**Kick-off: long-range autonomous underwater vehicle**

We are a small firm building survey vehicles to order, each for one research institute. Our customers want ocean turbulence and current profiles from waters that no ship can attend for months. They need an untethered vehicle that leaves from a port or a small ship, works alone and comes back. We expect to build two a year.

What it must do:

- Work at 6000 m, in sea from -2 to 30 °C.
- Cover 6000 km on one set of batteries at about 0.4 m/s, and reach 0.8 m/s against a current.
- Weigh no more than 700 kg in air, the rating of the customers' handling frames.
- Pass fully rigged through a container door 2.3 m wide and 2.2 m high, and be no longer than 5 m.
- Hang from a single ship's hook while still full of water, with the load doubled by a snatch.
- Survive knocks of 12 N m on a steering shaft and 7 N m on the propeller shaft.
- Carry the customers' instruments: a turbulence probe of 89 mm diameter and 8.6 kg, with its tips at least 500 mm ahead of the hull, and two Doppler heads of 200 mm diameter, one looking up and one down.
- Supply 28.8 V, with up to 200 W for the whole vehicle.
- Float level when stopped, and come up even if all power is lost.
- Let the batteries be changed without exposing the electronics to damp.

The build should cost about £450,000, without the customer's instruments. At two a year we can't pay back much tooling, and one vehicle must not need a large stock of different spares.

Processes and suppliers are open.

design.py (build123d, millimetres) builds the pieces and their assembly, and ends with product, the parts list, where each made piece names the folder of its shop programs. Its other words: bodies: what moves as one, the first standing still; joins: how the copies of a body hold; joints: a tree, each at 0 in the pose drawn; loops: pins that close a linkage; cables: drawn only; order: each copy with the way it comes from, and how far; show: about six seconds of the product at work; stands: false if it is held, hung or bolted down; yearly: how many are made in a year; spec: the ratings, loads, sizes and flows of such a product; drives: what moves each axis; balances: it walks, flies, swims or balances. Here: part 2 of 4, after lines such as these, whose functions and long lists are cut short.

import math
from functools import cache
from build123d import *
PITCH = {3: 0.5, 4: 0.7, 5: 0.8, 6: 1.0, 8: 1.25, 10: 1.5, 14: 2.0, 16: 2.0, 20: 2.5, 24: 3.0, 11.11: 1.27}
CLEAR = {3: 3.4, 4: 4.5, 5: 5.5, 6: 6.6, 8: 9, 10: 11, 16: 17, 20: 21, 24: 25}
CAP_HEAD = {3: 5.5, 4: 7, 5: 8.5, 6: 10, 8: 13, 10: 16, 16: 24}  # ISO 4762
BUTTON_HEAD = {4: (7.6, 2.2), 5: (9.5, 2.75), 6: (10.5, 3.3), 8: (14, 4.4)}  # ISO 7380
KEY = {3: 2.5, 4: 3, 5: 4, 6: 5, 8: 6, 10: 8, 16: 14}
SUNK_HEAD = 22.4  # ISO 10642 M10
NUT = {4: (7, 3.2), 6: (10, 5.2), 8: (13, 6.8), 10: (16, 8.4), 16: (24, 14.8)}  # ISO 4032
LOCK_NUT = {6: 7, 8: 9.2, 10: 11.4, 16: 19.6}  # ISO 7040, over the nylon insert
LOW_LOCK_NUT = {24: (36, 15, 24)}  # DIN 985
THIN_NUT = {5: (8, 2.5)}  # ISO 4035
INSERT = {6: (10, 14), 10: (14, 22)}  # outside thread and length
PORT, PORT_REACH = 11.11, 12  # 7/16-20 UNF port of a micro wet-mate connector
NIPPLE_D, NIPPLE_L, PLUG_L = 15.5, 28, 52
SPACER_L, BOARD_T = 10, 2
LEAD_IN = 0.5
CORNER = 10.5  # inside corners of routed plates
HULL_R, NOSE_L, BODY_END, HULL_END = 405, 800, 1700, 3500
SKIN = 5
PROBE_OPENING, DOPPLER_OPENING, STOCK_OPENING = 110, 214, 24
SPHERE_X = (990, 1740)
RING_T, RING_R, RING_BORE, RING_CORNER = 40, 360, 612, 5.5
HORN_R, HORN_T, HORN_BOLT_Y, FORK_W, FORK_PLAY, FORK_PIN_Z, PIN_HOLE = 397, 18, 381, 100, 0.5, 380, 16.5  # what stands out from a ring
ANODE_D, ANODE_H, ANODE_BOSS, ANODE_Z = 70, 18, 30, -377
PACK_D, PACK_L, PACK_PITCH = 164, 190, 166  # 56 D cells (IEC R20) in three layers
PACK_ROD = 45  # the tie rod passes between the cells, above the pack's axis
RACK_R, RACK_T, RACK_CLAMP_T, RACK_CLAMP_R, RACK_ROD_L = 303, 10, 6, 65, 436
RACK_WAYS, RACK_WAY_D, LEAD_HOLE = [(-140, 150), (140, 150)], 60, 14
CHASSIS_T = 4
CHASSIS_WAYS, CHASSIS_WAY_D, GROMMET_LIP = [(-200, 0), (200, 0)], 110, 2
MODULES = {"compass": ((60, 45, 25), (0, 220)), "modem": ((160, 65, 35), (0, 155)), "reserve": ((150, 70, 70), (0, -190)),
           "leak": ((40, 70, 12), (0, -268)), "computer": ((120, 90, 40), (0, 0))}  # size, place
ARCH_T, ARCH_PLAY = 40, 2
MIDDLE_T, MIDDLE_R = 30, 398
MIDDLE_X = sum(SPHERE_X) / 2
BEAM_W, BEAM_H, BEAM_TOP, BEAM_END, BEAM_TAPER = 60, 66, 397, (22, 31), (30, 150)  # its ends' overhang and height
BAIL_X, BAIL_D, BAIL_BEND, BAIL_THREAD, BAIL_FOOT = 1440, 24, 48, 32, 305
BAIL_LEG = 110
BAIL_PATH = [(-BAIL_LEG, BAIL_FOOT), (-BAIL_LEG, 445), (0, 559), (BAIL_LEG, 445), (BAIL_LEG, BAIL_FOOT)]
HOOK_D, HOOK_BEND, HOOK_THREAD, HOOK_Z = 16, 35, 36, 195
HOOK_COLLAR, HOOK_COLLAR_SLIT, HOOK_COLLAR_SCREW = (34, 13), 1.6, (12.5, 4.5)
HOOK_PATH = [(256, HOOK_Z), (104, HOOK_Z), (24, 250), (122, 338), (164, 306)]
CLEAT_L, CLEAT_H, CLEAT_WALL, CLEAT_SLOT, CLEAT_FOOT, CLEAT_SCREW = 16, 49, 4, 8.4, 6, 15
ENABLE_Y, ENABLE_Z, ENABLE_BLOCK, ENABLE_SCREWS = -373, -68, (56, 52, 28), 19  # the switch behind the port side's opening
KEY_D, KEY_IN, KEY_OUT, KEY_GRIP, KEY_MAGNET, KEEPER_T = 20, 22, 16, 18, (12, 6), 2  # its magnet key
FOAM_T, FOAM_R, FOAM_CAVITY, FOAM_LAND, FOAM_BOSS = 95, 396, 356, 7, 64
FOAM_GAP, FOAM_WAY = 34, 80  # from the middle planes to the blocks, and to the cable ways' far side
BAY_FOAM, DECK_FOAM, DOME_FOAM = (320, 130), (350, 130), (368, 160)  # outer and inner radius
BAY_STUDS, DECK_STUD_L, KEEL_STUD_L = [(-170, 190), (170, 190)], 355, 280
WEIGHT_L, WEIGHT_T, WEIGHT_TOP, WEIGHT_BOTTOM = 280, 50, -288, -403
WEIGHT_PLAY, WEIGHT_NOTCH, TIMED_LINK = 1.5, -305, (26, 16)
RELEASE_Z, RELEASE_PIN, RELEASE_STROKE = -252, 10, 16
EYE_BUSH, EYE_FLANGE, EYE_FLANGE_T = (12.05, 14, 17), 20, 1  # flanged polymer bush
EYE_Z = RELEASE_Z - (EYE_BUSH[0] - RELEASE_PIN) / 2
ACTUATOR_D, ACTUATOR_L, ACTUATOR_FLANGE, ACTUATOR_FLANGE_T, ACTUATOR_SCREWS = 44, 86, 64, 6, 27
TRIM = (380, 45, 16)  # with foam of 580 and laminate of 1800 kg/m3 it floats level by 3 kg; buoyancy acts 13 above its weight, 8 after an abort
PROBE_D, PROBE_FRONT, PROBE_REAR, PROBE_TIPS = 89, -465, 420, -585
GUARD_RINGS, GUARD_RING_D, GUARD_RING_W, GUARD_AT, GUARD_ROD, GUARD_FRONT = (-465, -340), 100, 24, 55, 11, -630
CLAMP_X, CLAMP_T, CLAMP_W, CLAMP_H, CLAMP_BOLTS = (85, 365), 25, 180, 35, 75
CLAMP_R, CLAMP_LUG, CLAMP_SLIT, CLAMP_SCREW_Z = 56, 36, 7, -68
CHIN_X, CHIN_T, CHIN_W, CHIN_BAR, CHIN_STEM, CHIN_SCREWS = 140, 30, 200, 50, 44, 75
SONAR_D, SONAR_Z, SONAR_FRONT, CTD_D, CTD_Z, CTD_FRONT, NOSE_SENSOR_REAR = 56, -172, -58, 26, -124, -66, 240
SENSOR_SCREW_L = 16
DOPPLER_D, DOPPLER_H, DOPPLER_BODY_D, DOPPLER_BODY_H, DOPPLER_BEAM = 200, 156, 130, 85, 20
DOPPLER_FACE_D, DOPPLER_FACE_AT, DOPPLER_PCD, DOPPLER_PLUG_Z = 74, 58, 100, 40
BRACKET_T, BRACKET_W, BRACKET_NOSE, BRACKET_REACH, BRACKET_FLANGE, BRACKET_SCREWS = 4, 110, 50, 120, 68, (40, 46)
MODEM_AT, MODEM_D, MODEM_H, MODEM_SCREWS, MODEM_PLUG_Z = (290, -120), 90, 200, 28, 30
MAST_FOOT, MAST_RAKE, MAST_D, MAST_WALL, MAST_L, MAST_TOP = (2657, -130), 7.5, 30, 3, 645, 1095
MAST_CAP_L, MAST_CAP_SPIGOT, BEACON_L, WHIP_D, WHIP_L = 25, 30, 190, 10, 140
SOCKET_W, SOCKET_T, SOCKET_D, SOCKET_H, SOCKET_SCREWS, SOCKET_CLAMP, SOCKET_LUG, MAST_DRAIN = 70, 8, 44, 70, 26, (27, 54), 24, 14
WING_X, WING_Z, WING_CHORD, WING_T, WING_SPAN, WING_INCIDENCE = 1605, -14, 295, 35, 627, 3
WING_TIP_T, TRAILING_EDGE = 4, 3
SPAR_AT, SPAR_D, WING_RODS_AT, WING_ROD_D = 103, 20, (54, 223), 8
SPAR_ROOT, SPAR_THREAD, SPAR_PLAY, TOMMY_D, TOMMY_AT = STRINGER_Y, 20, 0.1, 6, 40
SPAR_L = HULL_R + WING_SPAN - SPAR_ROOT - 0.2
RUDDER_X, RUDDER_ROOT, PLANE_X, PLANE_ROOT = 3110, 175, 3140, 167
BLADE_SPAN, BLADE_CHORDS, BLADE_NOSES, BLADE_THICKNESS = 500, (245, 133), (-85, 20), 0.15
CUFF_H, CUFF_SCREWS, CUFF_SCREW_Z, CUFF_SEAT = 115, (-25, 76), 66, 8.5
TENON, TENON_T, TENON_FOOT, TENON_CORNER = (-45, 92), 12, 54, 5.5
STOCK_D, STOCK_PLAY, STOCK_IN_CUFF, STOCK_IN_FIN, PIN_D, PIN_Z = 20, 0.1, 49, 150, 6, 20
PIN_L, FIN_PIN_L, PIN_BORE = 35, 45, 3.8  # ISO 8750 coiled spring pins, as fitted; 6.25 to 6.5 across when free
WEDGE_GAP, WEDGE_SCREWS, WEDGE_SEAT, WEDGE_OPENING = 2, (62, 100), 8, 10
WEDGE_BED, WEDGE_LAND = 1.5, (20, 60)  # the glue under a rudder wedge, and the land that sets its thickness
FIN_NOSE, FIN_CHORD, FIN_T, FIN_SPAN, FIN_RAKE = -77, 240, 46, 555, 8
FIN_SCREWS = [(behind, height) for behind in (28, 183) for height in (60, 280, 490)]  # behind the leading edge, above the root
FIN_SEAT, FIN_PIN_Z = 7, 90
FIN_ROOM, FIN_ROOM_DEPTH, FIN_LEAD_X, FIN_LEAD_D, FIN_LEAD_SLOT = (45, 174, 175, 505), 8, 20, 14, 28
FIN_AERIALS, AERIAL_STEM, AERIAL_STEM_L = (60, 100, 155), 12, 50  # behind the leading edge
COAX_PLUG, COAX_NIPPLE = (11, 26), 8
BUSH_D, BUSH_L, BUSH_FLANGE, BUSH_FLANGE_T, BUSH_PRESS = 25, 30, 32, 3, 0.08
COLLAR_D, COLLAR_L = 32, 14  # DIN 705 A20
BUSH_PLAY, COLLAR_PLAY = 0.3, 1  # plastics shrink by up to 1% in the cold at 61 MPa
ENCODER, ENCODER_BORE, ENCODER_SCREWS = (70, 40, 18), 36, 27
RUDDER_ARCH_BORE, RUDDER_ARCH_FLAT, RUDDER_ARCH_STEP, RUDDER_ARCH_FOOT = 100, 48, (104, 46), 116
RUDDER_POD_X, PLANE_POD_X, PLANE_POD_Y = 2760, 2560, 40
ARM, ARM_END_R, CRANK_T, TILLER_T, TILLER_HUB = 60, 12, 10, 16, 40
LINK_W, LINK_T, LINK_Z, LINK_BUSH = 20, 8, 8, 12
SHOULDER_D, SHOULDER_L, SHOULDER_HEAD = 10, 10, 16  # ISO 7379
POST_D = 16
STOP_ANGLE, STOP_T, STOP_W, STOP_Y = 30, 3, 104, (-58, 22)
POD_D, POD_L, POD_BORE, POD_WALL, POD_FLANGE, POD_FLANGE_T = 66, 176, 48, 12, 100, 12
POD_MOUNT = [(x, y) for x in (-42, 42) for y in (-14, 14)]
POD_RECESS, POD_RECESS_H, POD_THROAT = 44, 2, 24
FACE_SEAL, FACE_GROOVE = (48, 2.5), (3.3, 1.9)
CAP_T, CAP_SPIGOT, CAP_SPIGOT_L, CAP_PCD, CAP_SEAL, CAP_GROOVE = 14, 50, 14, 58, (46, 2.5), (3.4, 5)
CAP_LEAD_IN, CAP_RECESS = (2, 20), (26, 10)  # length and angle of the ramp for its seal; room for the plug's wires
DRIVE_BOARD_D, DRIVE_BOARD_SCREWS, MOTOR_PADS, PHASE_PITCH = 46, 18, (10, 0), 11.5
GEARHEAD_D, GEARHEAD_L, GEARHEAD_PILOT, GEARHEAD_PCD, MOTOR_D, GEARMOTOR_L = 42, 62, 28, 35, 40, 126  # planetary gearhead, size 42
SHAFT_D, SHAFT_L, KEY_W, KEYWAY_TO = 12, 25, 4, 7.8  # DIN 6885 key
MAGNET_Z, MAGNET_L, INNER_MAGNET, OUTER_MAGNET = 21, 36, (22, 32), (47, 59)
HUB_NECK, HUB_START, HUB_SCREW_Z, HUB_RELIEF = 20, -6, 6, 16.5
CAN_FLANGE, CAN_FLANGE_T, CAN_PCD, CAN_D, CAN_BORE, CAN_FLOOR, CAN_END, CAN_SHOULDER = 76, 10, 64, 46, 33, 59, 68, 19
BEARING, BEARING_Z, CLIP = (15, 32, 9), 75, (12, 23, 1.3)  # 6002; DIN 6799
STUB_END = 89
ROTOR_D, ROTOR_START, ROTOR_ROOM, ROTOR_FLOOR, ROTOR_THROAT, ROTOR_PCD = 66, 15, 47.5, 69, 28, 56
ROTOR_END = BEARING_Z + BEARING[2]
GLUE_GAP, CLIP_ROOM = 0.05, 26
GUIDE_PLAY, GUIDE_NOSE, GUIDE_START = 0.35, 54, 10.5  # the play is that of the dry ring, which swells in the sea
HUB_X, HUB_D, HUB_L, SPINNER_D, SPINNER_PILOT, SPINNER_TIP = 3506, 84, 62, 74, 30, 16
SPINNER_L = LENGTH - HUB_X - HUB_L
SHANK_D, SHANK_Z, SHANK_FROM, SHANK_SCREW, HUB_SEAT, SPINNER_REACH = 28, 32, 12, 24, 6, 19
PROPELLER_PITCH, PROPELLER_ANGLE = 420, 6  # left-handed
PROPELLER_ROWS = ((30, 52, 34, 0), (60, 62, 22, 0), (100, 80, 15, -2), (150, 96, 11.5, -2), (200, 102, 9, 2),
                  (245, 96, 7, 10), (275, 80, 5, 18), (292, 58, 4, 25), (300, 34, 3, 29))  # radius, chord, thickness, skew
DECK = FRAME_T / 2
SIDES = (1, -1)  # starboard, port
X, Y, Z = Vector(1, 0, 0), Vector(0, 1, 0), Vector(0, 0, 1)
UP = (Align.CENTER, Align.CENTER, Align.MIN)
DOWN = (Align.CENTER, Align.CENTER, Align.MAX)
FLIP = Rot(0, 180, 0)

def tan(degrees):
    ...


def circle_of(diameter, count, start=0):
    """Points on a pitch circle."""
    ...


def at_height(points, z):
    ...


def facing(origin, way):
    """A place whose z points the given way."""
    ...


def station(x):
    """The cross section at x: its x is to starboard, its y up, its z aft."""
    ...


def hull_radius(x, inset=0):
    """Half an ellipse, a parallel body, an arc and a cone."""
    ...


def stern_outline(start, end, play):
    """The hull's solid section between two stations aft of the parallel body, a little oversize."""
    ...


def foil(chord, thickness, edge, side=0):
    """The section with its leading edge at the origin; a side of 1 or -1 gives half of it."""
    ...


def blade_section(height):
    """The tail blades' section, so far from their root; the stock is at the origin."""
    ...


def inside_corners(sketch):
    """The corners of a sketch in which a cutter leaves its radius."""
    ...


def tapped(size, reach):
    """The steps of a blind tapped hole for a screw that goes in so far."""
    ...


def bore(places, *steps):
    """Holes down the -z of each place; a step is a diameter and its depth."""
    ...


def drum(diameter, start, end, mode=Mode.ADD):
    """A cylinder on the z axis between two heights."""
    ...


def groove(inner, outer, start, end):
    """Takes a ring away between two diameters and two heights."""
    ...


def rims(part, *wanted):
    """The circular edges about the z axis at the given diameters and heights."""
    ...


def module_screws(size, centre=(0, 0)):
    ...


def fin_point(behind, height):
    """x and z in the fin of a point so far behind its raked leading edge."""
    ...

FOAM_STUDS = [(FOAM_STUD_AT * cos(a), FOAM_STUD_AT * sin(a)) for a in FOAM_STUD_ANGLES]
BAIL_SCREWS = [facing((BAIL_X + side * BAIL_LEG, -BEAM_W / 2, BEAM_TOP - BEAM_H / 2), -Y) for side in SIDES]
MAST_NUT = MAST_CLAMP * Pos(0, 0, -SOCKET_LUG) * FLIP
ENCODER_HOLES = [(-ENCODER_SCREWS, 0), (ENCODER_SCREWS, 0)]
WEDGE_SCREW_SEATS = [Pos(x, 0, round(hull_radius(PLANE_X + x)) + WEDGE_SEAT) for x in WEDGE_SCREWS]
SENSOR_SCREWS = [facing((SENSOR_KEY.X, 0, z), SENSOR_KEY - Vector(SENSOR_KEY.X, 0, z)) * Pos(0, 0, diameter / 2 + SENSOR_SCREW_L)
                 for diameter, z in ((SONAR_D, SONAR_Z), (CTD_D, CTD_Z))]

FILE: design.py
@cache
def make_rudder_arch():
    """Holds one bush of the rudder stock; tillers and links work inside it."""
    with BuildPart() as part:
        with BuildSketch() as outline:
            Circle(round(hull_radius(RUDDER_X + ARCH_T / 2, SKIN) - ARCH_PLAY))
            Circle(RUDDER_ARCH_BORE - 0.5, mode=Mode.SUBTRACT)
            Rectangle(2 * RUDDER_ARCH_FLAT, 2 * RUDDER_ARCH_BORE, mode=Mode.SUBTRACT)
            with Locations(*[(side * (RUDDER_ARCH_STEP[0] + 25), RUDDER_ARCH_STEP[1]) for side in SIDES]):
                Rectangle(50, 100, align=(Align.CENTER, Align.MIN), mode=Mode.SUBTRACT)
            with Locations((0, DECK)):
                Rectangle(HULL_R, HULL_R, align=(Align.CENTER, Align.MAX), mode=Mode.SUBTRACT)
            fillet(inside_corners(outline.sketch_local), 5.5)
        extrude(amount=ARCH_T)
        bore([facing((0, RUDDER_ARCH_BORE, ARCH_T / 2), -Y)], (BUSH_D, ARCH_T))
        bore([facing((x, RUDDER_ARCH_BORE, ARCH_T / 2), -Y) for x, _ in ENCODER_HOLES], *tapped(4, 12))
        bore([facing((side * RUDDER_ARCH_FOOT, DECK, ARCH_T / 2), -Y) for side in SIDES], (CLEAR[6], RUDDER_ARCH_STEP[1] - DECK))
    return part.part


@cache
def make_chin_frame():
    """Hangs under the rails and holds the sonar and the CTD."""
    with BuildPart() as part:
        with BuildSketch() as outline:
            with Locations((0, -DECK)):
                Rectangle(CHIN_W, CHIN_BAR, align=(Align.CENTER, Align.MAX))
                Rectangle(2 * CHIN_STEM, -DECK - SONAR_Z, align=(Align.CENTER, Align.MAX))
            with Locations((0, SONAR_Z)):
                Circle(CHIN_STEM)
            fillet(inside_corners(outline.sketch_local), CORNER)
            Circle(PROBE_D / 2 + 5, mode=Mode.SUBTRACT)
        extrude(amount=CHIN_T)
        for diameter, z in ((SONAR_D, SONAR_Z), (CTD_D, CTD_Z)):
            bore([Pos(0, z, CHIN_T)], (diameter + 0.2, CHIN_T))
        bore([station(CHIN_X).inverse() * place * Pos(0, 0, 22) for place in SENSOR_SCREWS], (8, SENSOR_SCREW_L + 26))
        bore([facing((side * CHIN_SCREWS, -DECK, CHIN_T / 2), Y) for side in SIDES], *tapped(8, 20))
    return part.part


@cache
def make_probe_clamp():
    """A slit collar that hangs between the rails by its flange."""
    with BuildPart() as part:
        with BuildSketch() as outline:
            with Locations((0, DECK)):
                Rectangle(CLAMP_W, CLAMP_H, align=(Align.CENTER, Align.MIN))
            Circle(CLAMP_R)
            Rectangle(CLAMP_LUG, 10 - CLAMP_SCREW_Z, align=(Align.CENTER, Align.MAX))
            fillet(inside_corners(outline.sketch_local), 3.5)
            Circle(PROBE_D / 2, mode=Mode.SUBTRACT)
            Rectangle(CLAMP_SLIT, CLAMP_W, align=(Align.CENTER, Align.MAX), mode=Mode.SUBTRACT)
        extrude(amount=CLAMP_T)
        bore([facing((side * CLAMP_BOLTS, DECK + CLAMP_H, CLAMP_T / 2), Y) for side in SIDES], (CLEAR[8], CLAMP_H))
        bore([facing((CLAMP_LUG / 2, CLAMP_SCREW_Z, CLAMP_T / 2), X)], (CLEAR[6], CLAMP_LUG))
    return part.part


@cache
def make_cable_cleat():
    """A saddle over the cables on a stringer; its foot lies toward -y."""
    with BuildPart() as part:
        with BuildSketch(Plane.YZ) as end_view:
            Rectangle(CLEAT_SLOT + 2 * CLEAT_WALL, CLEAT_H, align=(Align.CENTER, Align.MIN))
            fillet(end_view.vertices().group_by(Axis.Y)[-1], 2 * CLEAT_WALL)
            Rectangle(CLEAT_SCREW + CLEAT_L / 2, CLEAT_FOOT, align=(Align.MAX, Align.MIN))
            SlotOverall(2 * (CLEAT_H - CLEAT_WALL) + 0.4, CLEAT_SLOT, rotation=90, mode=Mode.SUBTRACT)
        extrude(amount=CLEAT_L / 2, both=True)
        bore([Pos(0, -CLEAT_SCREW, CLEAT_FOOT)], (CLEAR[5], CLEAT_FOOT))
    return part.part


@cache
def make_lifting_beam():
    """Stands on edge between the rings' forks, free to turn on their pins; the bail's legs pass through it to nuts below."""
    # Out of the sea the skin still holds 440 kg of water: 12 kN on the bail, 24 kN in a snatch, and then 125 MPa at the legs' holes
    (bow, stern), (overhang, end_h), (near, far) = SPHERE_X, BEAM_END, BEAM_TAPER
    end_z, belly_z = BEAM_TOP - end_h, BEAM_TOP - BEAM_H
    with BuildPart() as part:
        with BuildSketch(Plane.XZ) as side_view:
            Polygon((bow - overhang, BEAM_TOP), (bow - overhang, end_z), (bow + near, end_z), (bow + far, belly_z), (stern - far, belly_z),
                    (stern - near, end_z), (stern + overhang, end_z), (stern + overhang, BEAM_TOP), align=None)
            fillet([corner for corner in side_view.vertices() if bow < corner.X < stern], 40)
            fillet([corner for corner in side_view.vertices() if not bow < corner.X < stern], 8)
        extrude(amount=BEAM_W / 2, both=True)
        bore([facing((x, -BEAM_W / 2, FORK_PIN_Z), -Y) for x in SPHERE_X], (PIN_HOLE, BEAM_W))
        bore([Pos(BAIL_X + side * BAIL_LEG, 0, BEAM_TOP) for side in SIDES], (CLEAR[BAIL_D], BEAM_H))
        bore(BAIL_SCREWS, (8, BEAM_W / 2))
    return part.part


def bent_bar(path, diameter, radius):
    with BuildPart() as part:
        with BuildLine(Plane.XZ) as centre:
            FilletPolyline(*path, radius=radius)
        with BuildSketch(Plane(centre.line @ 0, z_dir=centre.line % 0)):
            Circle(diameter / 2)
        sweep()
    return part.part


@cache
def make_bail():
    # Its legs are free in the beam's holes, and the threads carry only tension. In a snatch of 24 kN: 235 MPa at the knees, 35 in the threads
    return bent_bar(BAIL_PATH, BAIL_D, BAIL_BEND)


@cache
def make_nose_hook():
    # A line's pull of 2 kN bends the plain shank with 280 MPa; the thread lies behind the arch's middle
    return bent_bar(HOOK_PATH, HOOK_D, HOOK_BEND)


@cache
def make_doppler_bracket():
    """The Doppler head stands on z = 0; the flange lies against an arch."""
    with BuildPart() as part:
        with BuildSketch(Plane.XZ) as side_view:
            Polygon((-BRACKET_NOSE, 0), (-BRACKET_NOSE, -BRACKET_T), (BRACKET_REACH - BRACKET_T, -BRACKET_T),
                    (BRACKET_REACH - BRACKET_T, -BRACKET_FLANGE), (BRACKET_REACH, -BRACKET_FLANGE), (BRACKET_REACH, 0), align=None)
            fillet(inside_corners(side_view.sketch_local), 1.5 * BRACKET_T)
            fillet(side_view.vertices().sort_by_distance((BRACKET_REACH, 0))[0], 2.5 * BRACKET_T)
        extrude(amount=BRACKET_W / 2, both=True)
        bore(at_height(circle_of(DOPPLER_PCD, 4, 45), 0), (CLEAR[6], BRACKET_T))
        bore([facing((BRACKET_REACH, side * BRACKET_SCREWS[0], -BRACKET_SCREWS[1]), X) for side in SIDES], (CLEAR[8], BRACKET_T))
    return part.part


# ================================================================ buoyancy and ballast
def foam_centre(layer):
    """How far the sphere's centre lies above the back of a layer of the waist's foam."""
    return SPHERE_X[1] - MIDDLE_X - MIDDLE_T / 2 - layer * FOAM_T


def waist_foam(layer):
    centre = foam_centre(layer)
    throat = math.sqrt(FOAM_CAVITY ** 2 - (centre - FOAM_LAND) ** 2) if layer else FOAM_BOSS
    gap = FOAM_WAY if layer == 2 else FOAM_GAP
    with BuildPart() as part:
        with BuildSketch() as outline:
            Circle(FOAM_R)
            with Locations((gap, gap)):
                Rectangle(FOAM_R, FOAM_R, align=Align.MIN, mode=Mode.INTERSECT)
            if gap < FOAM_WAY:
                with Locations((RING_R, 0), (0, RING_R)):
                    Rectangle(FOAM_WAY, FOAM_WAY, align=Align.MIN, mode=Mode.SUBTRACT)
                fillet(inside_corners(outline.sketch_local), CORNER)
            Circle(throat, mode=Mode.SUBTRACT)
        extrude(amount=FOAM_T)
        with Locations(Pos(0, 0, centre) * Rot(0, 0, 180)):
            Sphere(FOAM_CAVITY, mode=Mode.SUBTRACT)
        bore(at_height(FOAM_STUDS, FOAM_T), (CLEAR[8], FOAM_T))
    return part.part


@cache
def make_inner_foam():
    return waist_foam(0)


@cache
def make_middle_foam():
    return waist_foam(1)


@cache
def make_outer_foam():
    return waist_foam(2)


def bay_foam(radius, scoop):
    with BuildPart() as part:
        drum(2 * radius, 0, FOAM_T)
        drum(2 * scoop, 0, FOAM_T, Mode.SUBTRACT)
        split(bisect_by=Plane((0, FOAM_WAY, 0), z_dir=Y))
        bore(at_height(BAY_STUDS, FOAM_T), (CLEAR[8], FOAM_T))
    return part.part


@cache
def make_bay_foam():
    return bay_foam(*BAY_FOAM)


@cache
def make_deck_foam():
    return bay_foam(*DECK_FOAM)


@cache
def make_dome_foam():
    return bay_foam(*DOME_FOAM)


@cache
def make_abort_weight():
    """Straddles the middle frame and hangs by the timed link; x is aft, y up, as it lies in the plate.
    On deck an M8 transit screw through its middle holds it to the frame."""
    jaw = MIDDLE_T / 2 + WEIGHT_PLAY
    floor = WEIGHT_NOTCH - CORNER - WEIGHT_PLAY
    with BuildPart() as part:
        with BuildSketch() as outline:
            with Locations((0, WEIGHT_TOP)):
                Rectangle(WEIGHT_L, WEIGHT_TOP - WEIGHT_BOTTOM, align=(Align.CENTER, Align.MAX))
            with Locations((0, floor)):
                Rectangle(2 * jaw, WEIGHT_L, align=(Align.CENTER, Align.MIN), mode=Mode.SUBTRACT)
            fillet(outline.vertices(), 3)
        extrude(amount=WEIGHT_T)
        bore([facing((-jaw - TIMED_LINK[1] / 2, WEIGHT_TOP, WEIGHT_T / 2), Y)], *tapped(8, 14))
        bore([facing((0, WEIGHT_BOTTOM, WEIGHT_T / 2), -Y)], (CLEAR[8], floor - WEIGHT_BOTTOM))
    return part.part


@cache
def make_trim_weight():
    with BuildPart() as part:
        with BuildSketch():
            RectangleRounded(*TRIM[:2], 8)
        extrude(amount=TRIM[2])
        bore([Pos(x, 0, TRIM[2]) for x, _ in BAY_STUDS], (CLEAR[8], TRIM[2]))
    return part.part


# ================================================================ wings, blades and fin
@cache
def make_wing_half():
    with BuildPart() as part:
        extrude(Plane.XZ * foil(WING_CHORD, WING_T, TRAILING_EDGE, 1), WING_SPAN, dir=Y)
        bore([facing((SPAR_AT, 0, 0), -Y)], (SPAR_D + 2 * SPAR_PLAY, WING_SPAN))
        bore([facing((x, 0, 0), -Y) for x in WING_RODS_AT], (WING_ROD_D + 2 * SPAR_PLAY, WING_SPAN))
    return part.part


@cache
def make_wing_tip():
    with BuildPart() as part:
        extrude(foil(WING_CHORD, WING_T, TRAILING_EDGE), WING_TIP_T, dir=Z)
        bore([Pos(SPAR_AT, 0, WING_TIP_T)], (CLEAR[8], WING_TIP_T))
        bore([Pos(x, 0, WING_TIP_T) for x in WING_RODS_AT], (CLEAR[4], WING_TIP_T))
    return part.part


def spar(diameter, screw):
    """Screwed into the stringer at z = 0 to the end of its thread, tapped for the tip plate's screw at the other end."""
    with BuildPart() as part:
        drum(diameter, 0, SPAR_L)
        bore([Pos(0, 0, SPAR_L)], *tapped(screw, 2 * screw))
    return part.part


@cache
def make_wing_spar():
    with BuildPart() as part:
        add(spar(SPAR_D, 8))
        bore([facing((SPAR_D, 0, SPAR_L - TOMMY_AT), X)], (TOMMY_D, 2 * SPAR_D))  # for the bar that screws it home
    return part.part


@cache
def make_wing_rod():
    return spar(WING_ROD_D, 4)


@cache
def make_tail_blade():
    """Lower rudder and both sternplanes; the tenon goes into the cuff."""
    with BuildPart() as part:
        loft([blade_section(CUFF_H), blade_section(BLADE_SPAN)], ruled=True)
        with BuildSketch(Plane.XZ) as tenon:
            with Locations((TENON[0], TENON_FOOT)):
                Rectangle(TENON[1] - TENON[0], CUFF_H - TENON_FOOT, align=Align.MIN)
            with Locations((TENON[0] - TENON_CORNER, CUFF_H)):
                Rectangle(TENON[1] - TENON[0] + 2 * TENON_CORNER, 10, align=Align.MIN)
            fillet(inside_corners(tenon.sketch_local), TENON_CORNER - 0.2)
        extrude(amount=TENON_T / 2, both=True)
        bore([facing((x, TENON_T / 2, CUFF_SCREW_Z), Y) for x in CUFF_SCREWS], (CLEAR[5], TENON_T))
    return part.part


@cache
def make_blade_cuff():
    with BuildPart() as part:
        loft([blade_section(0), blade_section(CUFF_H)], ruled=True)
        with Locations((sum(TENON) / 2, 0, TENON_FOOT - 1)):
            Box(TENON[1] - TENON[0] + 2 * TENON_CORNER, TENON_T + 0.2, CUFF_H, align=UP, mode=Mode.SUBTRACT)
        drum(STOCK_D + STOCK_PLAY, 0, STOCK_IN_CUFF + 1, Mode.SUBTRACT)
        bore([facing((0, 25, PIN_Z), Y)], (PIN_D, 50))
        bore([facing((x, 25, CUFF_SCREW_Z), Y) for x in CUFF_SCREWS], (11, 25 - CUFF_SEAT), (CLEAR[5], 50))
        with BuildSketch(*[Plane(facing((x, -CUFF_SEAT, CUFF_SCREW_Z), -Y)) for x in CUFF_SCREWS]):
            RegularPolygon(THIN_NUT[5][0] / 2 + 0.2, 6, major_radius=False)  # holds the nut against turning
        extrude(amount=25, mode=Mode.SUBTRACT)
    return part.part


def cut_cone(stock_x, play, start=-100, end=200):
    """Hollows a wedge to the cone, between two stations measured from its stock."""
    revolve(Pos(-stock_x, 0, 0) * Rot(-90, 0, 0) * stern_outline(stock_x + start, stock_x + end, play), Axis.X, mode=Mode.SUBTRACT)


def wedge(stock_x, root):
    """Starts the fixed filler between the cone and a blade's root; its origin is on the hull's axis."""
    extrude(Pos(0, 0, root - WEDGE_GAP) * blade_section(0), 90, dir=-Z)
    cut_cone(stock_x, 0.05)
    drum(STOCK_OPENING, 0, root, Mode.SUBTRACT)


@cache
def make_rudder_wedge():
    """Nylon moves on the skin with heat and depth, so it is primed and bedded in elastic marine polyurethane."""
    with BuildPart() as part:
        wedge(RUDDER_X, RUDDER_ROOT)
        cut_cone(RUDDER_X, WEDGE_BED, end=WEDGE_LAND[0])
        cut_cone(RUDDER_X, WEDGE_BED, start=WEDGE_LAND[1])
        with BuildSketch(Plane((FIN_LEAD_X / 2, 0, 0))):
            SlotCenterToCenter(FIN_LEAD_X, FIN_LEAD_SLOT)
        extrude(amount=RUDDER_ROOT, mode=Mode.SUBTRACT)
    return part.part


@cache
def make_sternplane_wedge():
    with BuildPart() as part:
        wedge(PLANE_X, PLANE_ROOT)
        bore([seat * Pos(0, 0, 60) for seat in WEDGE_SCREW_SEATS], (10, 60), (CLEAR[5], 80))
    return part.part

def fin_half(side):
    """The two halves close round the rudder stock, the aerials' stems and their lead."""
    lean = Vector(tan(FIN_RAKE), 0, 1)
    screws = [fin_point(*screw) for screw in FIN_SCREWS]
    front, back, low, high = FIN_ROOM
    with BuildPart() as part:
        extrude(Pos(FIN_NOSE, 0, 0) * foil(FIN_CHORD, FIN_T, TRAILING_EDGE, side), FIN_SPAN * lean.length, dir=lean)
        with BuildSketch(Plane.XZ) as room:
            Polygon(fin_point(front, low), fin_point(back, low), fin_point(back, high), fin_point(front, high), align=None)
            fillet(room.vertices(), 6)
        extrude(amount=FIN_ROOM_DEPTH, both=True, mode=Mode.SUBTRACT)
        drum(STOCK_D + STOCK_PLAY, 0, STOCK_IN_FIN, Mode.SUBTRACT)
        with Locations(Pos(0, 0, STOCK_IN_FIN) * Rot(0, 0, -90 * side)):
            Sphere((STOCK_D + STOCK_PLAY) / 2, mode=Mode.SUBTRACT)
        bore([Pos(FIN_LEAD_X, 0, low + 10)], (FIN_LEAD_D, low + 10))
        bore([Pos(fin_point(x, FIN_SPAN)[0], 0, FIN_SPAN) for x in FIN_AERIALS], (AERIAL_STEM + 0.1, FIN_SPAN - high + 10))
        if side > 0:
            bore([facing((x, 0, z), -Y) for x, z in screws], (5, FIN_T))
            bore([facing((0, 0, FIN_PIN_Z), -Y)], (PIN_D, FIN_T))
        else:
            bore([facing((x, -FIN_T, z), -Y) for x, z in screws], (10, FIN_T - FIN_SEAT), (CLEAR[5], FIN_T))
            bore([facing((0, 0, FIN_PIN_Z), Y)], (PIN_D, FIN_T))
    return part.part


@cache
def make_starboard_fin_half():
    return fin_half(1)


@cache
def make_port_fin_half():
    return fin_half(-1)


# ================================================================ steering gear
TILLER_Z = LINK_Z - 1 - TILLER_T  # in the pod's frame


def stock(start, end, pins, tiller_at):
    with BuildPart() as part:
        drum(STOCK_D, start, end)
        chamfer(rims(part, (STOCK_D, start), (STOCK_D, end)), 1)
        bore([facing((0, STOCK_D, z), Y) for z in pins], (PIN_D, 2 * STOCK_D))
        bore([facing((STOCK_D, 0, tiller_at + TILLER_Z + TILLER_T / 2), X)], (PIN_D, 2 * STOCK_D))
    return part.part


@cache
def make_rudder_stock():
    return stock(-RUDDER_ROOT - STOCK_IN_CUFF, RUDDER_ROOT + STOCK_IN_FIN, (-RUDDER_ROOT - PIN_Z, RUDDER_ROOT + FIN_PIN_Z), DECK + POD_FLANGE_T)


@cache
def make_sternplane_stock():
    return stock(-PLANE_ROOT - STOCK_IN_CUFF, PLANE_ROOT + STOCK_IN_CUFF, (-PLANE_ROOT - PIN_Z, PLANE_ROOT + PIN_Z), PLANE_POD_Y)


@cache
def make_stock_bush():
    """Pressed in up to its flange; the collar on the stock keeps it there."""
    outside, inside = BUSH_D + BUSH_PRESS, STOCK_D + BUSH_PLAY
    with BuildPart() as part:
        drum(outside, 0, BUSH_L)
        drum(BUSH_FLANGE, -BUSH_FLANGE_T, 0)
        drum(inside, -BUSH_FLANGE_T, BUSH_L, Mode.SUBTRACT)
        chamfer(rims(part, (outside, BUSH_L), (inside, BUSH_L), (inside, -BUSH_FLANGE_T)), LEAD_IN)
    return part.part


def arm_outline(hub):
    """A hub and a round end one arm's length along -y, joined by their tangents."""
    lean = (hub / 2 - ARM_END_R) / ARM
    across = math.sqrt(1 - lean ** 2)
    with BuildSketch() as outline:
        Circle(hub / 2)
        with Locations((0, -ARM)):
            Circle(ARM_END_R)
        Polygon((-hub / 2 * across, -hub / 2 * lean), (-ARM_END_R * across, -ARM - ARM_END_R * lean),
                (ARM_END_R * across, -ARM - ARM_END_R * lean), (hub / 2 * across, -hub / 2 * lean), align=None)
    return outline.sketch


@cache
def make_tiller():
    with BuildPart() as part:
        extrude(arm_outline(TILLER_HUB), TILLER_T)
        drum(STOCK_D + 0.05, 0, TILLER_T, Mode.SUBTRACT)
        bore([Pos(0, -ARM, TILLER_T)], (8, TILLER_T))
        bore([facing((TILLER_HUB, 0, TILLER_T / 2), X)], (PIN_D, 2 * TILLER_HUB))
    return part.part


@cache
def make_crank():
    """Bolts to the wet rotor and holds its bearing's outer ring."""
    with BuildPart() as part:
        extrude(arm_outline(ROTOR_D + 2), CRANK_T)
        drum(CLIP_ROOM, 0, CRANK_T, Mode.SUBTRACT)
        bore(at_height(circle_of(ROTOR_PCD, 4, 45), CRANK_T), (CLEAR[5], CRANK_T))
        bore([Pos(0, -ARM, CRANK_T)], (CLEAR[8], CRANK_T))
    return part.part


@cache
def make_stop_plate():
    """Lies under a steering pod's screws; the head of the crank's shoulder screw swings between its horns."""
    with BuildPart() as part:
        with BuildSketch() as outline:
            with Locations((0, STOP_Y[0])):
                Rectangle(STOP_W, STOP_Y[1] - STOP_Y[0], align=(Align.CENTER, Align.MIN))
            Circle(CAN_FLANGE / 2 + 0.3, mode=Mode.SUBTRACT)
            with BuildLine(mode=Mode.PRIVATE) as swing:
                CenterArc((0, 0), ARM, -90 - STOP_ANGLE, 2 * STOP_ANGLE)
            SlotArc(swing.line.edge(), SHOULDER_HEAD + 0.6, mode=Mode.SUBTRACT)
            fillet([corner for corner in outline.vertices() if round(corner.Y, 3) in STOP_Y], 2)
        extrude(amount=STOP_T)
        bore(at_height(POD_MOUNT, STOP_T), (CLEAR[6], STOP_T))
    return part.part


POST_Z = LINK_Z - 1 + SHOULDER_L
POST_L = ROTOR_END - POST_Z


@cache
def make_crank_post():
    with BuildPart() as part:
        drum(POST_D, 0, POST_L)
        chamfer(rims(part, (POST_D, 0), (POST_D, POST_L)), LEAD_IN)
        bore([Pos(0, 0, POST_L), FLIP], *tapped(8, 15))
    return part.part


def link(length):
    with BuildPart() as part:
        with BuildSketch():
            SlotCenterPoint((length / 2, 0), (length, 0), LINK_W)
        extrude(amount=LINK_T)
        bore([Pos(0, 0, LINK_T), Pos(length, 0, LINK_T)], (LINK_BUSH, LINK_T))
    return part.part


@cache
def make_rudder_link():
    return link(RUDDER_X - RUDDER_POD_X)


@cache
def make_sternplane_link():
    return link(PLANE_X - PLANE_POD_X)


# ================================================================ drive pod, shared by propeller, rudder and sternplanes
@cache
def make_pod_housing():
    # 6000 m puts 225 MPa in this wall and 220 in the can's, of the 275 that grade 2 bears; the cap's spigot backs the thinner mouth
    with BuildPart() as part:
        drum(POD_D, -POD_L, 0)
        drum(POD_FLANGE, -POD_FLANGE_T, 0)
        bore([Pos(0, 0, -POD_L) * FLIP], (CAP_SPIGOT, CAP_SPIGOT_L + 2), (POD_BORE, POD_L - POD_WALL), (GEARHEAD_PILOT, POD_L - POD_WALL + 2.2))
        bore([Pos()], (POD_RECESS, POD_RECESS_H), (POD_THROAT, POD_WALL))
        with Locations((0, 0, -POD_L)):
            Cone(CAP_SPIGOT / 2 + CAP_LEAD_IN[0] * tan(CAP_LEAD_IN[1]), CAP_SPIGOT / 2, CAP_LEAD_IN[0], align=UP, mode=Mode.SUBTRACT)
        chamfer(rims(part, (POD_D, -POD_L), (POD_FLANGE, 0), (POD_FLANGE, -POD_FLANGE_T), (POD_RECESS, 0)), LEAD_IN)
        groove(FACE_SEAL[0], FACE_SEAL[0] + 2 * FACE_GROOVE[0], -FACE_GROOVE[1], 0)
        bore(at_height(circle_of(GEARHEAD_PCD, 4, 45), 0), (8, POD_WALL / 2 + LEAD_IN), (CLEAR[4], POD_WALL))
        bore(at_height(circle_of(CAN_PCD, 6, 30), 0), *tapped(4, 6))
        bore(at_height(POD_MOUNT, 0), (CLEAR[6], POD_FLANGE_T))
        bore([place * FLIP for place in at_height(circle_of(CAP_PCD, 4, 45), -POD_L)], *tapped(4, 6))
    return part.part


@cache
def make_pod_cap():
    """Its face lies on z = 0; the spigot carries the seal and the driver board."""
    spigot = CAP_SPIGOT - 0.05
    with BuildPart() as part:
        drum(POD_D, -CAP_T, 0)
        drum(spigot, 0, CAP_SPIGOT_L)
        bore([Pos(0, 0, CAP_SPIGOT_L)], CAP_RECESS)
        chamfer(rims(part, (POD_D, -CAP_T), (spigot, CAP_SPIGOT_L), (CAP_RECESS[0], CAP_SPIGOT_L)), 2 * LEAD_IN)
        groove(CAP_SEAL[0], POD_D, CAP_GROOVE[1], CAP_GROOVE[1] + CAP_GROOVE[0])
        bore([Pos(0, 0, -CAP_T) * FLIP], tapped(PORT, PORT_REACH)[0], (PORT - PITCH[PORT], CAP_T + CAP_SPIGOT_L))
        bore(at_height(circle_of(CAP_PCD, 4, 45), 0), (CLEAR[4], CAP_T))
        bore(at_height(circle_of(2 * DRIVE_BOARD_SCREWS, 2), CAP_SPIGOT_L), *tapped(3, 6))
    return part.part


@cache
def make_pod_can():
    """The barrier between the two magnet rings; its stub carries the wet bearing."""
    pilot = POD_RECESS - 0.05
    with BuildPart() as part:
        drum(pilot, 0.2 - POD_RECESS_H, 0)
        drum(CAN_FLANGE, 0, CAN_FLANGE_T)
        drum(CAN_D, CAN_FLANGE_T, CAN_END)
        drum(CAN_SHOULDER, CAN_END, BEARING_Z)
        drum(BEARING[0], BEARING_Z, STUB_END)
        drum(CAN_BORE, -POD_RECESS_H, CAN_FLOOR, Mode.SUBTRACT)
        chamfer(rims(part, (pilot, 0.2 - POD_RECESS_H), (CAN_BORE, 0.2 - POD_RECESS_H), (CAN_FLANGE, CAN_FLANGE_T), (CAN_D, CAN_END),
                     (BEARING[0], STUB_END)), LEAD_IN)
        groove(CLIP[0], CAN_SHOULDER, ROTOR_END, ROTOR_END + CLIP[2] + 0.05)
        bore(at_height(circle_of(CAN_PCD, 6, 30), CAN_FLANGE_T), (CLEAR[4], CAN_FLANGE_T))
    return part.part


@cache
def make_magnet_hub():
    """Keyed to the gearhead's shaft; magnetic stainless steel, as it closes the inner ring's field."""
    end, seat = MAGNET_Z + MAGNET_L, INNER_MAGNET[0] - GLUE_GAP
    with BuildPart() as part:
        drum(HUB_NECK, HUB_START, 0)
        drum(INNER_MAGNET[1], 0, MAGNET_Z)
        drum(seat, MAGNET_Z, end)
        bore([Pos(0, 0, end)], (HUB_RELIEF, MAGNET_L), (SHAFT_D, end - HUB_START))
        chamfer(rims(part, (seat, end), (HUB_NECK, HUB_START), (SHAFT_D, HUB_START)), LEAD_IN)
        with Locations((0, 0, HUB_START)):
            Box(KEYWAY_TO, KEY_W, MAGNET_Z - HUB_START, align=(Align.MIN, Align.CENTER, Align.MIN), mode=Mode.SUBTRACT)
        bore([facing((-INNER_MAGNET[1] / 2, 0, HUB_SCREW_Z), -X)], (4, INNER_MAGNET[1] / 2))
    return part.part


@cache
def make_wet_rotor():
    seat = OUTER_MAGNET[1] + GLUE_GAP
    with BuildPart() as part:
        drum(ROTOR_D, ROTOR_START, ROTOR_END)
        bore([Pos(0, 0, ROTOR_START) * FLIP], (seat, MAGNET_Z + MAGNET_L - ROTOR_START), (ROTOR_ROOM, ROTOR_FLOOR - ROTOR_START))
        bore([Pos(0, 0, ROTOR_END)], (BEARING[1], BEARING[2]), (ROTOR_THROAT, ROTOR_END - ROTOR_FLOOR))
        chamfer(rims(part, (ROTOR_D, ROTOR_START), (ROTOR_D, ROTOR_END), (seat, ROTOR_START), (BEARING[1], ROTOR_END)), LEAD_IN)
        bore(at_height(circle_of(ROTOR_PCD, 4, 45), ROTOR_END), *tapped(5, 10))
    return part.part


@cache
def make_guide_ring():
    """The wet rotor's second bearing: glued into its mouth, it runs on the can in the link's plane, and leaves the ball bearing 9 minutes of tilt."""
    outside, inside = OUTER_MAGNET[1], CAN_D + GUIDE_PLAY
    with BuildPart() as part:
        drum(GUIDE_NOSE, GUIDE_START, ROTOR_START)
        drum(outside, ROTOR_START, MAGNET_Z)
        drum(inside, GUIDE_START, MAGNET_Z, Mode.SUBTRACT)
        chamfer(rims(part, (outside, MAGNET_Z), (inside, MAGNET_Z)), LEAD_IN)
    return part.part


# ================================================================ propeller
SHANK_SCREWS = [(0, SHANK_SCREW), (0, -SHANK_SCREW)]


@cache
def make_propeller_hub():
    with BuildPart() as part:
        Cone(HUB_D / 2, SPINNER_D / 2, HUB_L, align=UP)
        drum(SPINNER_PILOT - 0.1, HUB_L, HUB_L + 2.5)
        drum(CLIP_ROOM, 0, STUB_END - ROTOR_END + 1, Mode.SUBTRACT)
        bore([facing((0, side * HUB_D, SHANK_Z), Y * side) for side in SIDES], (SHANK_D, HUB_D - SHANK_FROM))
        bore([Pos(0, 0, HUB_L + 2.5)], *tapped(6, SPINNER_REACH))
        bore(at_height(circle_of(ROTOR_PCD, 4, 45), HUB_L), (10, HUB_SEAT), (CLEAR[5], HUB_L))
        bore(at_height(SHANK_SCREWS, HUB_L), (10, HUB_SEAT), (CLEAR[5], HUB_L - SHANK_Z), (5, HUB_L))
    return part.part


@cache
def make_propeller_blade():
    """Its span is along z, the shaft along x."""
    sections = []
    for radius, chord, thickness, skew in PROPELLER_ROWS:
        pitch_angle = math.degrees(math.atan(PROPELLER_PITCH / (2 * math.pi * radius)))
        sections.append(Pos(0, 0, radius) * Rot(0, 0, 90 - pitch_angle) * Pos(skew - 0.45 * chord, 0) * foil(chord, thickness, 1.5))
    with BuildPart() as part:
        loft(sections)
        with Locations(facing((-SHANK_Z, 0, 0), X)):
            Cone(HUB_D / 2 + 0.2, SPINNER_D / 2 + 0.2, HUB_L, align=UP, mode=Mode.SUBTRACT)
        drum(SHANK_D - 0.2, SHANK_FROM + 0.2, HUB_D / 2)
        bore([facing((SHANK_D, 0, SHANK_SCREW), X)], (CLEAR[5], 2 * SHANK_D))
    return part.part


@cache
def make_spinner():
    with BuildPart() as part:
        with BuildSketch(Plane.XZ):
            with BuildLine():
                nose = TangentArc((SPINNER_D / 2, 0), (SPINNER_TIP / 2, SPINNER_L), tangent=(SPINNER_D - HUB_D, 2 * HUB_L))
                Polyline(nose @ 1, (0, SPINNER_L), (0, 0), nose @ 0)
            make_face()
        revolve(axis=Axis.Z)
        drum(SPINNER_PILOT, 0, 3, Mode.SUBTRACT)
        bore([Pos(0, 0, SPINNER_L)], (11, 8), (CLEAR[6], SPINNER_L))
    return part.part


# ================================================================ mast
@cache
def make_mast_socket():
    """A slit, raked sleeve on a flat foot; a pocket in its lug holds the clamp's nut."""
    rake = Rot(0, MAST_RAKE, 0)
    with BuildPart() as part:
        with BuildSketch():
            RectangleRounded(SOCKET_W, SOCKET_W, 8)
        extrude(amount=SOCKET_T)
        with Locations(rake):
            drum(SOCKET_D, SOCKET_T / 2, SOCKET_H)
            with Locations((SOCKET_CLAMP[0] - 5, NUT[6][1] / 2, SOCKET_CLAMP[1])):
                Box(30, SOCKET_LUG + NUT[6][1], 24)
            drum(MAST_D + 0.1, SOCKET_T, SOCKET_H, Mode.SUBTRACT)
            with Locations((SOCKET_D / 2, 0, 3 * SOCKET_T)):
                Box(SOCKET_D, 2, SOCKET_H, align=UP, mode=Mode.SUBTRACT)
        bore([rake * facing((SOCKET_CLAMP[0], SOCKET_LUG, SOCKET_CLAMP[1]), Y)], (CLEAR[6], 2 * SOCKET_LUG))
        with BuildSketch(Plane(Pos(*MAST_FOOT, DECK).inverse() * MAST_NUT)):
            RegularPolygon(NUT[6][0] / 2 + 0.2, 6, major_radius=False)
        extrude(amount=SOCKET_LUG, mode=Mode.SUBTRACT)
        bore([Pos(0, 0, 2 * SOCKET_T)], (MAST_DRAIN, 2 * SOCKET_T))
        bore([Pos(sx * SOCKET_SCREWS, sy * SOCKET_SCREWS, SOCKET_T) for sx in SIDES for sy in SIDES], (CLEAR[6], SOCKET_T))
    return part.part


@cache
def make_mast_tube():
    with BuildPart() as part:
        drum(MAST_D, 0, MAST_L)
        drum(MAST_D - 2 * MAST_WALL, 0, MAST_L, Mode.SUBTRACT)
    return part.part


@cache
def make_mast_cap():
    spigot = MAST_D - 2 * MAST_WALL - 0.1
    with BuildPart() as part:
        drum(spigot, -MAST_CAP_SPIGOT, 0)
        drum(MAST_D, 0, MAST_CAP_L)
        chamfer(rims(part, (MAST_D, MAST_CAP_L), (spigot, -MAST_CAP_SPIGOT)), 2 * LEAD_IN)
        bore([Pos(0, 0, MAST_CAP_L)], tapped(10, 15)[0], (10 - PITCH[10], MAST_CAP_L + MAST_CAP_SPIGOT))
    return part.part


# ================================================================ bought parts, to their outside sizes
def shank(size, length):
    drum(size, -length, 0)


def key_socket(size, top, depth):
    with BuildSketch(Plane.XY.offset(top)) as hexagon:
        RegularPolygon(size / 2, 6, major_radius=False)
    extrude(hexagon.sketch, -depth, mode=Mode.SUBTRACT)


def hexagon(across, start, height):
    with BuildSketch(Plane.XY.offset(start)) as outline:
        RegularPolygon(across / 2, 6, major_radius=False)
    extrude(outline.sketch, height)


@cache
def make_cap_screw(size, length):
    with BuildPart() as part:
        shank(size, length)
        drum(CAP_HEAD[size], 0, size)
        key_socket(KEY[size], size, 0.55 * size)
    return part.part


@cache
def make_button_screw(size, length):
    diameter, height = BUTTON_HEAD[size]
    with BuildPart() as part:
        with BuildSketch(Plane.XZ):
            with BuildLine():
                dome = RadiusArc((diameter / 2, 0.15 * height), (0.22 * diameter, height), -0.6 * diameter)
                Polyline(dome @ 1, (0, height), (0, 0), (diameter / 2, 0), dome @ 0)
            make_face()
        revolve(axis=Axis.Z)
        shank(size, length)
        key_socket(0.62 * size, height, 0.6 * height)
    return part.part


@cache
def make_sunk_screw(length):
    with BuildPart() as part:
        shank(10, length)
        Cone(5, SUNK_HEAD / 2, SUNK_HEAD / 2 - 5, align=DOWN)
        key_socket(6, 0, 4.4)
    return part.part


@cache
def make_set_screw(size, length):
    with BuildPart() as part:
        shank(size, length)
        chamfer(rims(part, (size, -length)), 0.12 * size)
        key_socket(size / 2, 0, 0.39 * length)
    return part.part


@cache
def make_rod(size, length):
    with BuildPart() as part:
        shank(size, length)
    return part.part


@cache
def make_pin(length):
    with BuildPart() as part:
        drum(PIN_D, 0, length)
        chamfer(rims(part, (PIN_D, 0), (PIN_D, length)), 0.6)
        drum(PIN_BORE, 0, length, Mode.SUBTRACT)
    return part.part


@cache
def make_nut(size, thin=False):
    across, height = (THIN_NUT if thin else NUT)[size]
    with BuildPart() as part:
        hexagon(across, 0, height)
        drum(size, 0, height, Mode.SUBTRACT)
    return part.part


@cache
def make_lock_nut(size, low=False):
    across, height, top = LOW_LOCK_NUT[size] if low else (*NUT[size], LOCK_NUT[size])
    with BuildPart() as part:
        hexagon(across, 0, height)
        with Locations((0, 0, height)):
            Cone(0.47 * across, 0.41 * across, top - height, align=UP)
        drum(size, 0, top, Mode.SUBTRACT)
    return part.part


@cache
def make_eye_bush():
    inside, outside, length = EYE_BUSH
    with BuildPart() as part:
        drum(EYE_FLANGE, 0, EYE_FLANGE_T)
        drum(outside, EYE_FLANGE_T - length, 0)
        drum(inside, -length, length, Mode.SUBTRACT)
    return part.part


@cache
def make_grommet():
    with BuildPart() as part:
        drum(CHASSIS_WAY_D + 2 * GROMMET_LIP, -GROMMET_LIP, CHASSIS_T + GROMMET_LIP)
        drum(CHASSIS_WAY_D - 4 * GROMMET_LIP, -GROMMET_LIP, CHASSIS_T + GROMMET_LIP, Mode.SUBTRACT)
        groove(CHASSIS_WAY_D, 2 * CHASSIS_WAY_D, 0, CHASSIS_T)
    return part.part


@cache
def make_ring(inside, outside, height):
    """Washers, ring magnets, sleeves and bearing rings."""
    with BuildPart() as part:
        drum(outside, 0, height)
        drum(inside, 0, height, Mode.SUBTRACT)
    return part.part


@cache
def make_insert(size):
    """Its top is on z = 0."""
    outside, length = INSERT[size]
    with BuildPart() as part:
        shank(outside, length)
        bore([Pos()], (size, length))
    return part.part


@cache
def make_o_ring(inside, cord):
    with BuildPart() as part:
        Torus((inside + cord) / 2, cord / 2)
    return part.part


@cache
def make_e_clip():
    with BuildPart() as part:
        drum(CLIP[1], 0, CLIP[2])
        drum(CLIP[0], 0, CLIP[2], Mode.SUBTRACT)
        Box(CLIP[1], 0.87 * CLIP[0], CLIP[2], align=(Align.MIN, Align.CENTER, Align.MIN), mode=Mode.SUBTRACT)
    return part.part


@cache
def make_shoulder_screw():
    """Its shoulder ends on z = 0."""
    with BuildPart() as part:
        shank(8, 13)
        drum(SHOULDER_D - 0.03, 0, SHOULDER_L)
        drum(SHOULDER_HEAD, SHOULDER_L, SHOULDER_L + 7)
        key_socket(5, SHOULDER_L + 7, 4)
    return part.part


@cache
def make_collar():
    with BuildPart() as part:
        drum(COLLAR_D, 0, COLLAR_L)
        drum(STOCK_D + 0.04, 0, COLLAR_L, Mode.SUBTRACT)
        bore([facing((-COLLAR_D / 2, 0, COLLAR_L / 2), -X)], (6, COLLAR_D / 2))
    return part.part


HOOK_COLLAR_SEAT = facing((*HOOK_COLLAR_SCREW, HOOK_COLLAR[1] / 2), Y)


@cache
def make_hook_collar():
    (outside, length), seat = HOOK_COLLAR, HOOK_COLLAR_SCREW[1]
    with BuildPart() as part:
        drum(outside, 0, length)
        drum(HOOK_D, 0, length, Mode.SUBTRACT)
        Box(outside, HOOK_COLLAR_SLIT, length, align=(Align.MIN, Align.CENTER, Align.MIN), mode=Mode.SUBTRACT)
        bore([HOOK_COLLAR_SEAT * Pos(0, 0, outside)], (9, outside), (CLEAR[5], outside + seat), (5, 2 * outside))
    return part.part


@cache
def make_encoder():
    with BuildPart() as part:
        with BuildSketch():
            RectangleRounded(*ENCODER[:2], 8)
        extrude(amount=ENCODER[2])
        drum(ENCODER_BORE, 0, ENCODER[2], Mode.SUBTRACT)
        with Locations((0, 0, 5)):
            Box(18, ENCODER[1], ENCODER[2], align=(Align.CENTER, Align.MIN, Align.MIN), mode=Mode.SUBTRACT)  # for the collar's key
        bore(at_height(ENCODER_HOLES, ENCODER[2]), (CLEAR[4], ENCODER[2]))
    return part.part


@cache
def make_gearmotor():
    """Its mounting face is on z = 0."""
    with BuildPart() as part:
        drum(GEARHEAD_PILOT - 0.03, 0, 2)
        drum(GEARHEAD_D, -GEARHEAD_L, 0)
        drum(MOTOR_D, 12 - GEARMOTOR_L, -GEARHEAD_L)
        drum(MOTOR_D - 4, -GEARMOTOR_L, 12 - GEARMOTOR_L)
        drum(SHAFT_D + 0.04, -20, 2, Mode.SUBTRACT)
        bore(at_height(circle_of(GEARHEAD_PCD, 4, 45), 0), (4, 10))
    return part.part


@cache
def make_gearmotor_shaft():
    with BuildPart() as part:
        drum(SHAFT_D - 0.02, -19.9, SHAFT_L)
        with Locations((0, 0, SHAFT_L - 2)):
            Box(KEYWAY_TO - 0.3, KEY_W - 0.02, 16, align=(Align.MIN, Align.CENTER, Align.MAX))
    return part.part


@cache
def make_spacer():
    with BuildPart() as part:
        hexagon(5.5, 0, SPACER_L)
        shank(3, 6)
        bore([Pos(0, 0, SPACER_L)], (3, 6))
    return part.part


def port_stud(height):
    """Starts a fitting for a 7/16-20 port; its hexagon seals on the face with an O-ring of its own."""
    shank(PORT, PORT_REACH)
    hexagon(19, 0, height)


def nipple(place):
    with Locations(place):
        drum(NIPPLE_D, -3, NIPPLE_L)


@cache
def make_connector():
    with BuildPart() as part:
        port_stud(8)
        drum(NIPPLE_D, 8, NIPPLE_L)
    return part.part


@cache
def make_plug():
    with BuildPart() as part:
        drum(22, 12, NIPPLE_L + 8)
        with Locations((0, 0, NIPPLE_L + 8)):
            Cone(7, 4.5, PLUG_L - NIPPLE_L - 8, align=UP)
        drum(NIPPLE_D, 12, NIPPLE_L, Mode.SUBTRACT)
    return part.part


ENABLE_HOLES = [facing((side * ENABLE_SCREWS, -DECK - ENABLE_Z - ENABLE_BLOCK[1], -ENABLE_BLOCK[2] / 2), -Y) for side in SIDES]


@cache
def make_enable_socket():
    with BuildPart() as part:
        with Locations((0, -DECK - ENABLE_Z, 0)):
            Box(*ENABLE_BLOCK, align=(Align.CENTER, Align.MAX, Align.MAX))
        bore([Pos()], (KEY_D + 0.3, KEY_IN), (KEY_MAGNET[0] + GLUE_GAP, KEY_IN + KEEPER_T))
        chamfer(rims(part, (KEY_D + 0.3, 0)), 2 * LEAD_IN)
        bore(ENABLE_HOLES, (CLEAR[6], ENABLE_BLOCK[1]))
    return part.part


@cache
def make_enable_plug():
    """Its magnet holds it on the socket's keeper; the grip, with an eye for a lanyard, stands out of the skin."""
    with BuildPart() as part:
        drum(KEY_D, -KEY_IN, KEY_OUT)
        chamfer(rims(part, (KEY_D, -KEY_IN)), 2 * LEAD_IN)
        drum(KEY_MAGNET[0], -KEY_IN, KEY_MAGNET[1] - KEY_IN, Mode.SUBTRACT)
        with BuildSketch(Plane.XZ):
            with Locations((0, KEY_OUT)):
                SlotOverall(2 * KEY_GRIP, KEY_D - 2, rotation=90)
            with Locations((0, KEY_OUT + KEY_GRIP / 2)):
                Circle(4, mode=Mode.SUBTRACT)
        extrude(amount=3, both=True)
    return part.part


@cache
def make_coax_plug():
    with BuildPart() as part:
        drum(COAX_PLUG[0], 0, COAX_PLUG[1])
        drum(COAX_NIPPLE, 0, COAX_NIPPLE, Mode.SUBTRACT)
    return part.part


@cache
def make_vacuum_port():
    with BuildPart() as part:
        port_stud(10)
        drum(20, 10, 24)
    return part.part


@cache
def make_depth_sensor():
    with BuildPart() as part:
        port_stud(8)
        drum(24, 8, 45)
        bore([Pos(0, 0, 45)], (3, 6))
    return part.part


@cache
def make_anode():
    with BuildPart() as part:
        shank(8, 12)
        Cone(ANODE_D / 2, ANODE_D / 2 - 4, ANODE_H, align=UP)
    return part.part


@cache
def make_pack():
    with BuildPart() as part:
        drum(PACK_D, 0, PACK_L)
        chamfer(rims(part, (PACK_D, 0), (PACK_D, PACK_L)), 3)
        with Locations((0, PACK_ROD)):
            drum(CLEAR[10], 0, PACK_L, Mode.SUBTRACT)
        drum(LEAD_HOLE - 2, PACK_L, PACK_L + RACK_CLAMP_T + 2)
    return part.part


@cache
def make_module(name):
    size = MODULES[name][0]
    with BuildPart() as part:
        with BuildSketch():
            RectangleRounded(*size[:2], 4)
        extrude(amount=size[2])
        bore([place * FLIP for place in at_height(module_screws(size), 0)], (4, 10))
    return part.part


@cache
def make_release_actuator():
    with BuildPart() as part:
        drum(ACTUATOR_FLANGE, 0, ACTUATOR_FLANGE_T)
        drum(ACTUATOR_D, 0, ACTUATOR_L)
        drum(RELEASE_PIN + 0.1, 0, 20 + RELEASE_STROKE, Mode.SUBTRACT)
        bore(at_height(circle_of(2 * ACTUATOR_SCREWS, 4, 45), ACTUATOR_FLANGE_T), (CLEAR[4], ACTUATOR_FLANGE_T))
    return part.part


@cache
def make_timed_link():
    """The weight's eye. The sea eats through its neck some weeks after the mission should have ended, and the weight falls without any current."""
    (width, thickness), eye = TIMED_LINK, EYE_Z - WEIGHT_TOP
    with BuildPart() as part:
        with BuildSketch(Plane.YZ):
            Rectangle(width, eye, align=(Align.CENTER, Align.MIN))
            with Locations((0, eye)):
                Circle(width / 2)
                Circle(EYE_BUSH[1] / 2, mode=Mode.SUBTRACT)
            with Locations(*[(side * width / 2, eye / 3) for side in SIDES]):
                Circle(width / 4, mode=Mode.SUBTRACT)
        extrude(amount=thickness / 2, both=True)
        shank(8, 14)
    return part.part


@cache
def make_release_pin():
    tip = -MIDDLE_T - RELEASE_STROKE + 0.5
    with BuildPart() as part:
        drum(RELEASE_PIN, tip, 20)
        chamfer(rims(part, (RELEASE_PIN, tip)), 1)
    return part.part


DOPPLER_FACES = [Rot(0, 0, 90 * k + 45) * Pos(DOPPLER_FACE_AT, 0, DOPPLER_H + 4 - DOPPLER_FACE_AT * tan(DOPPLER_BEAM)) * Rot(0, DOPPLER_BEAM, 0)
                 for k in range(4)]
DOPPLER_PLUG = facing((0, DOPPLER_BODY_D / 2, DOPPLER_PLUG_Z), Y)
MODEM_PLUG = facing((MODEM_D / 2, 0, MODEM_PLUG_Z), X)


@cache
def make_doppler_head():
    with BuildPart() as part:
        drum(DOPPLER_D, DOPPLER_BODY_H, DOPPLER_H)
        with Locations(*DOPPLER_FACES):
            Box(2 * DOPPLER_D, 2 * DOPPLER_D, DOPPLER_H, align=UP, mode=Mode.SUBTRACT)
        drum(DOPPLER_BODY_D, 0, DOPPLER_BODY_H)
        nipple(DOPPLER_PLUG)
        bore([place * FLIP for place in at_height(circle_of(DOPPLER_PCD, 4, 45), 0)], (6, 15))
    return part.part


@cache
def make_doppler_face():
    with BuildPart() as part:
        drum(DOPPLER_FACE_D, 0, 1.5)
    return part.part


@cache
def make_modem():
    with BuildPart() as part:
        drum(MODEM_D, 0, 0.7 * MODEM_H)
        drum(0.7 * MODEM_D, 0.7 * MODEM_H, MODEM_H)
        fillet(rims(part, (0.7 * MODEM_D, MODEM_H)), 15)
        nipple(MODEM_PLUG)
        bore([Pos(side * MODEM_SCREWS, 0, 0) * FLIP for side in SIDES], (6, 15))
    return part.part


@cache
def make_probe():
    """z is aft, as for the guard and the two sensors under it."""
    with BuildPart() as part:
        drum(PROBE_D, PROBE_FRONT, PROBE_REAR)
        nipple(Pos(0, 0, PROBE_REAR))
    return part.part


@cache
def make_probe_tips():
    with BuildPart() as part:
        drum(PROBE_D - 8, PROBE_FRONT - 15, PROBE_FRONT)
        with Locations((0, 0), *circle_of(50, 5, 18)):
            drum(14, PROBE_TIPS + 55, PROBE_FRONT)
            drum(9, PROBE_TIPS + 15, PROBE_FRONT)
            drum(3, PROBE_TIPS, PROBE_FRONT)
    return part.part


@cache
def make_probe_guard():
    with BuildPart() as part:
        for z in GUARD_RINGS:
            drum(GUARD_RING_D + 2, z, z + GUARD_RING_W)
        with PolarLocations(GUARD_AT, 4, 45):
            drum(GUARD_ROD, GUARD_FRONT, GUARD_RINGS[1] + GUARD_RING_W)
            drum(GUARD_ROD + 4, GUARD_FRONT, GUARD_FRONT + 20)
        drum(PROBE_D, GUARD_RINGS[0], 0, Mode.SUBTRACT)
    return part.part
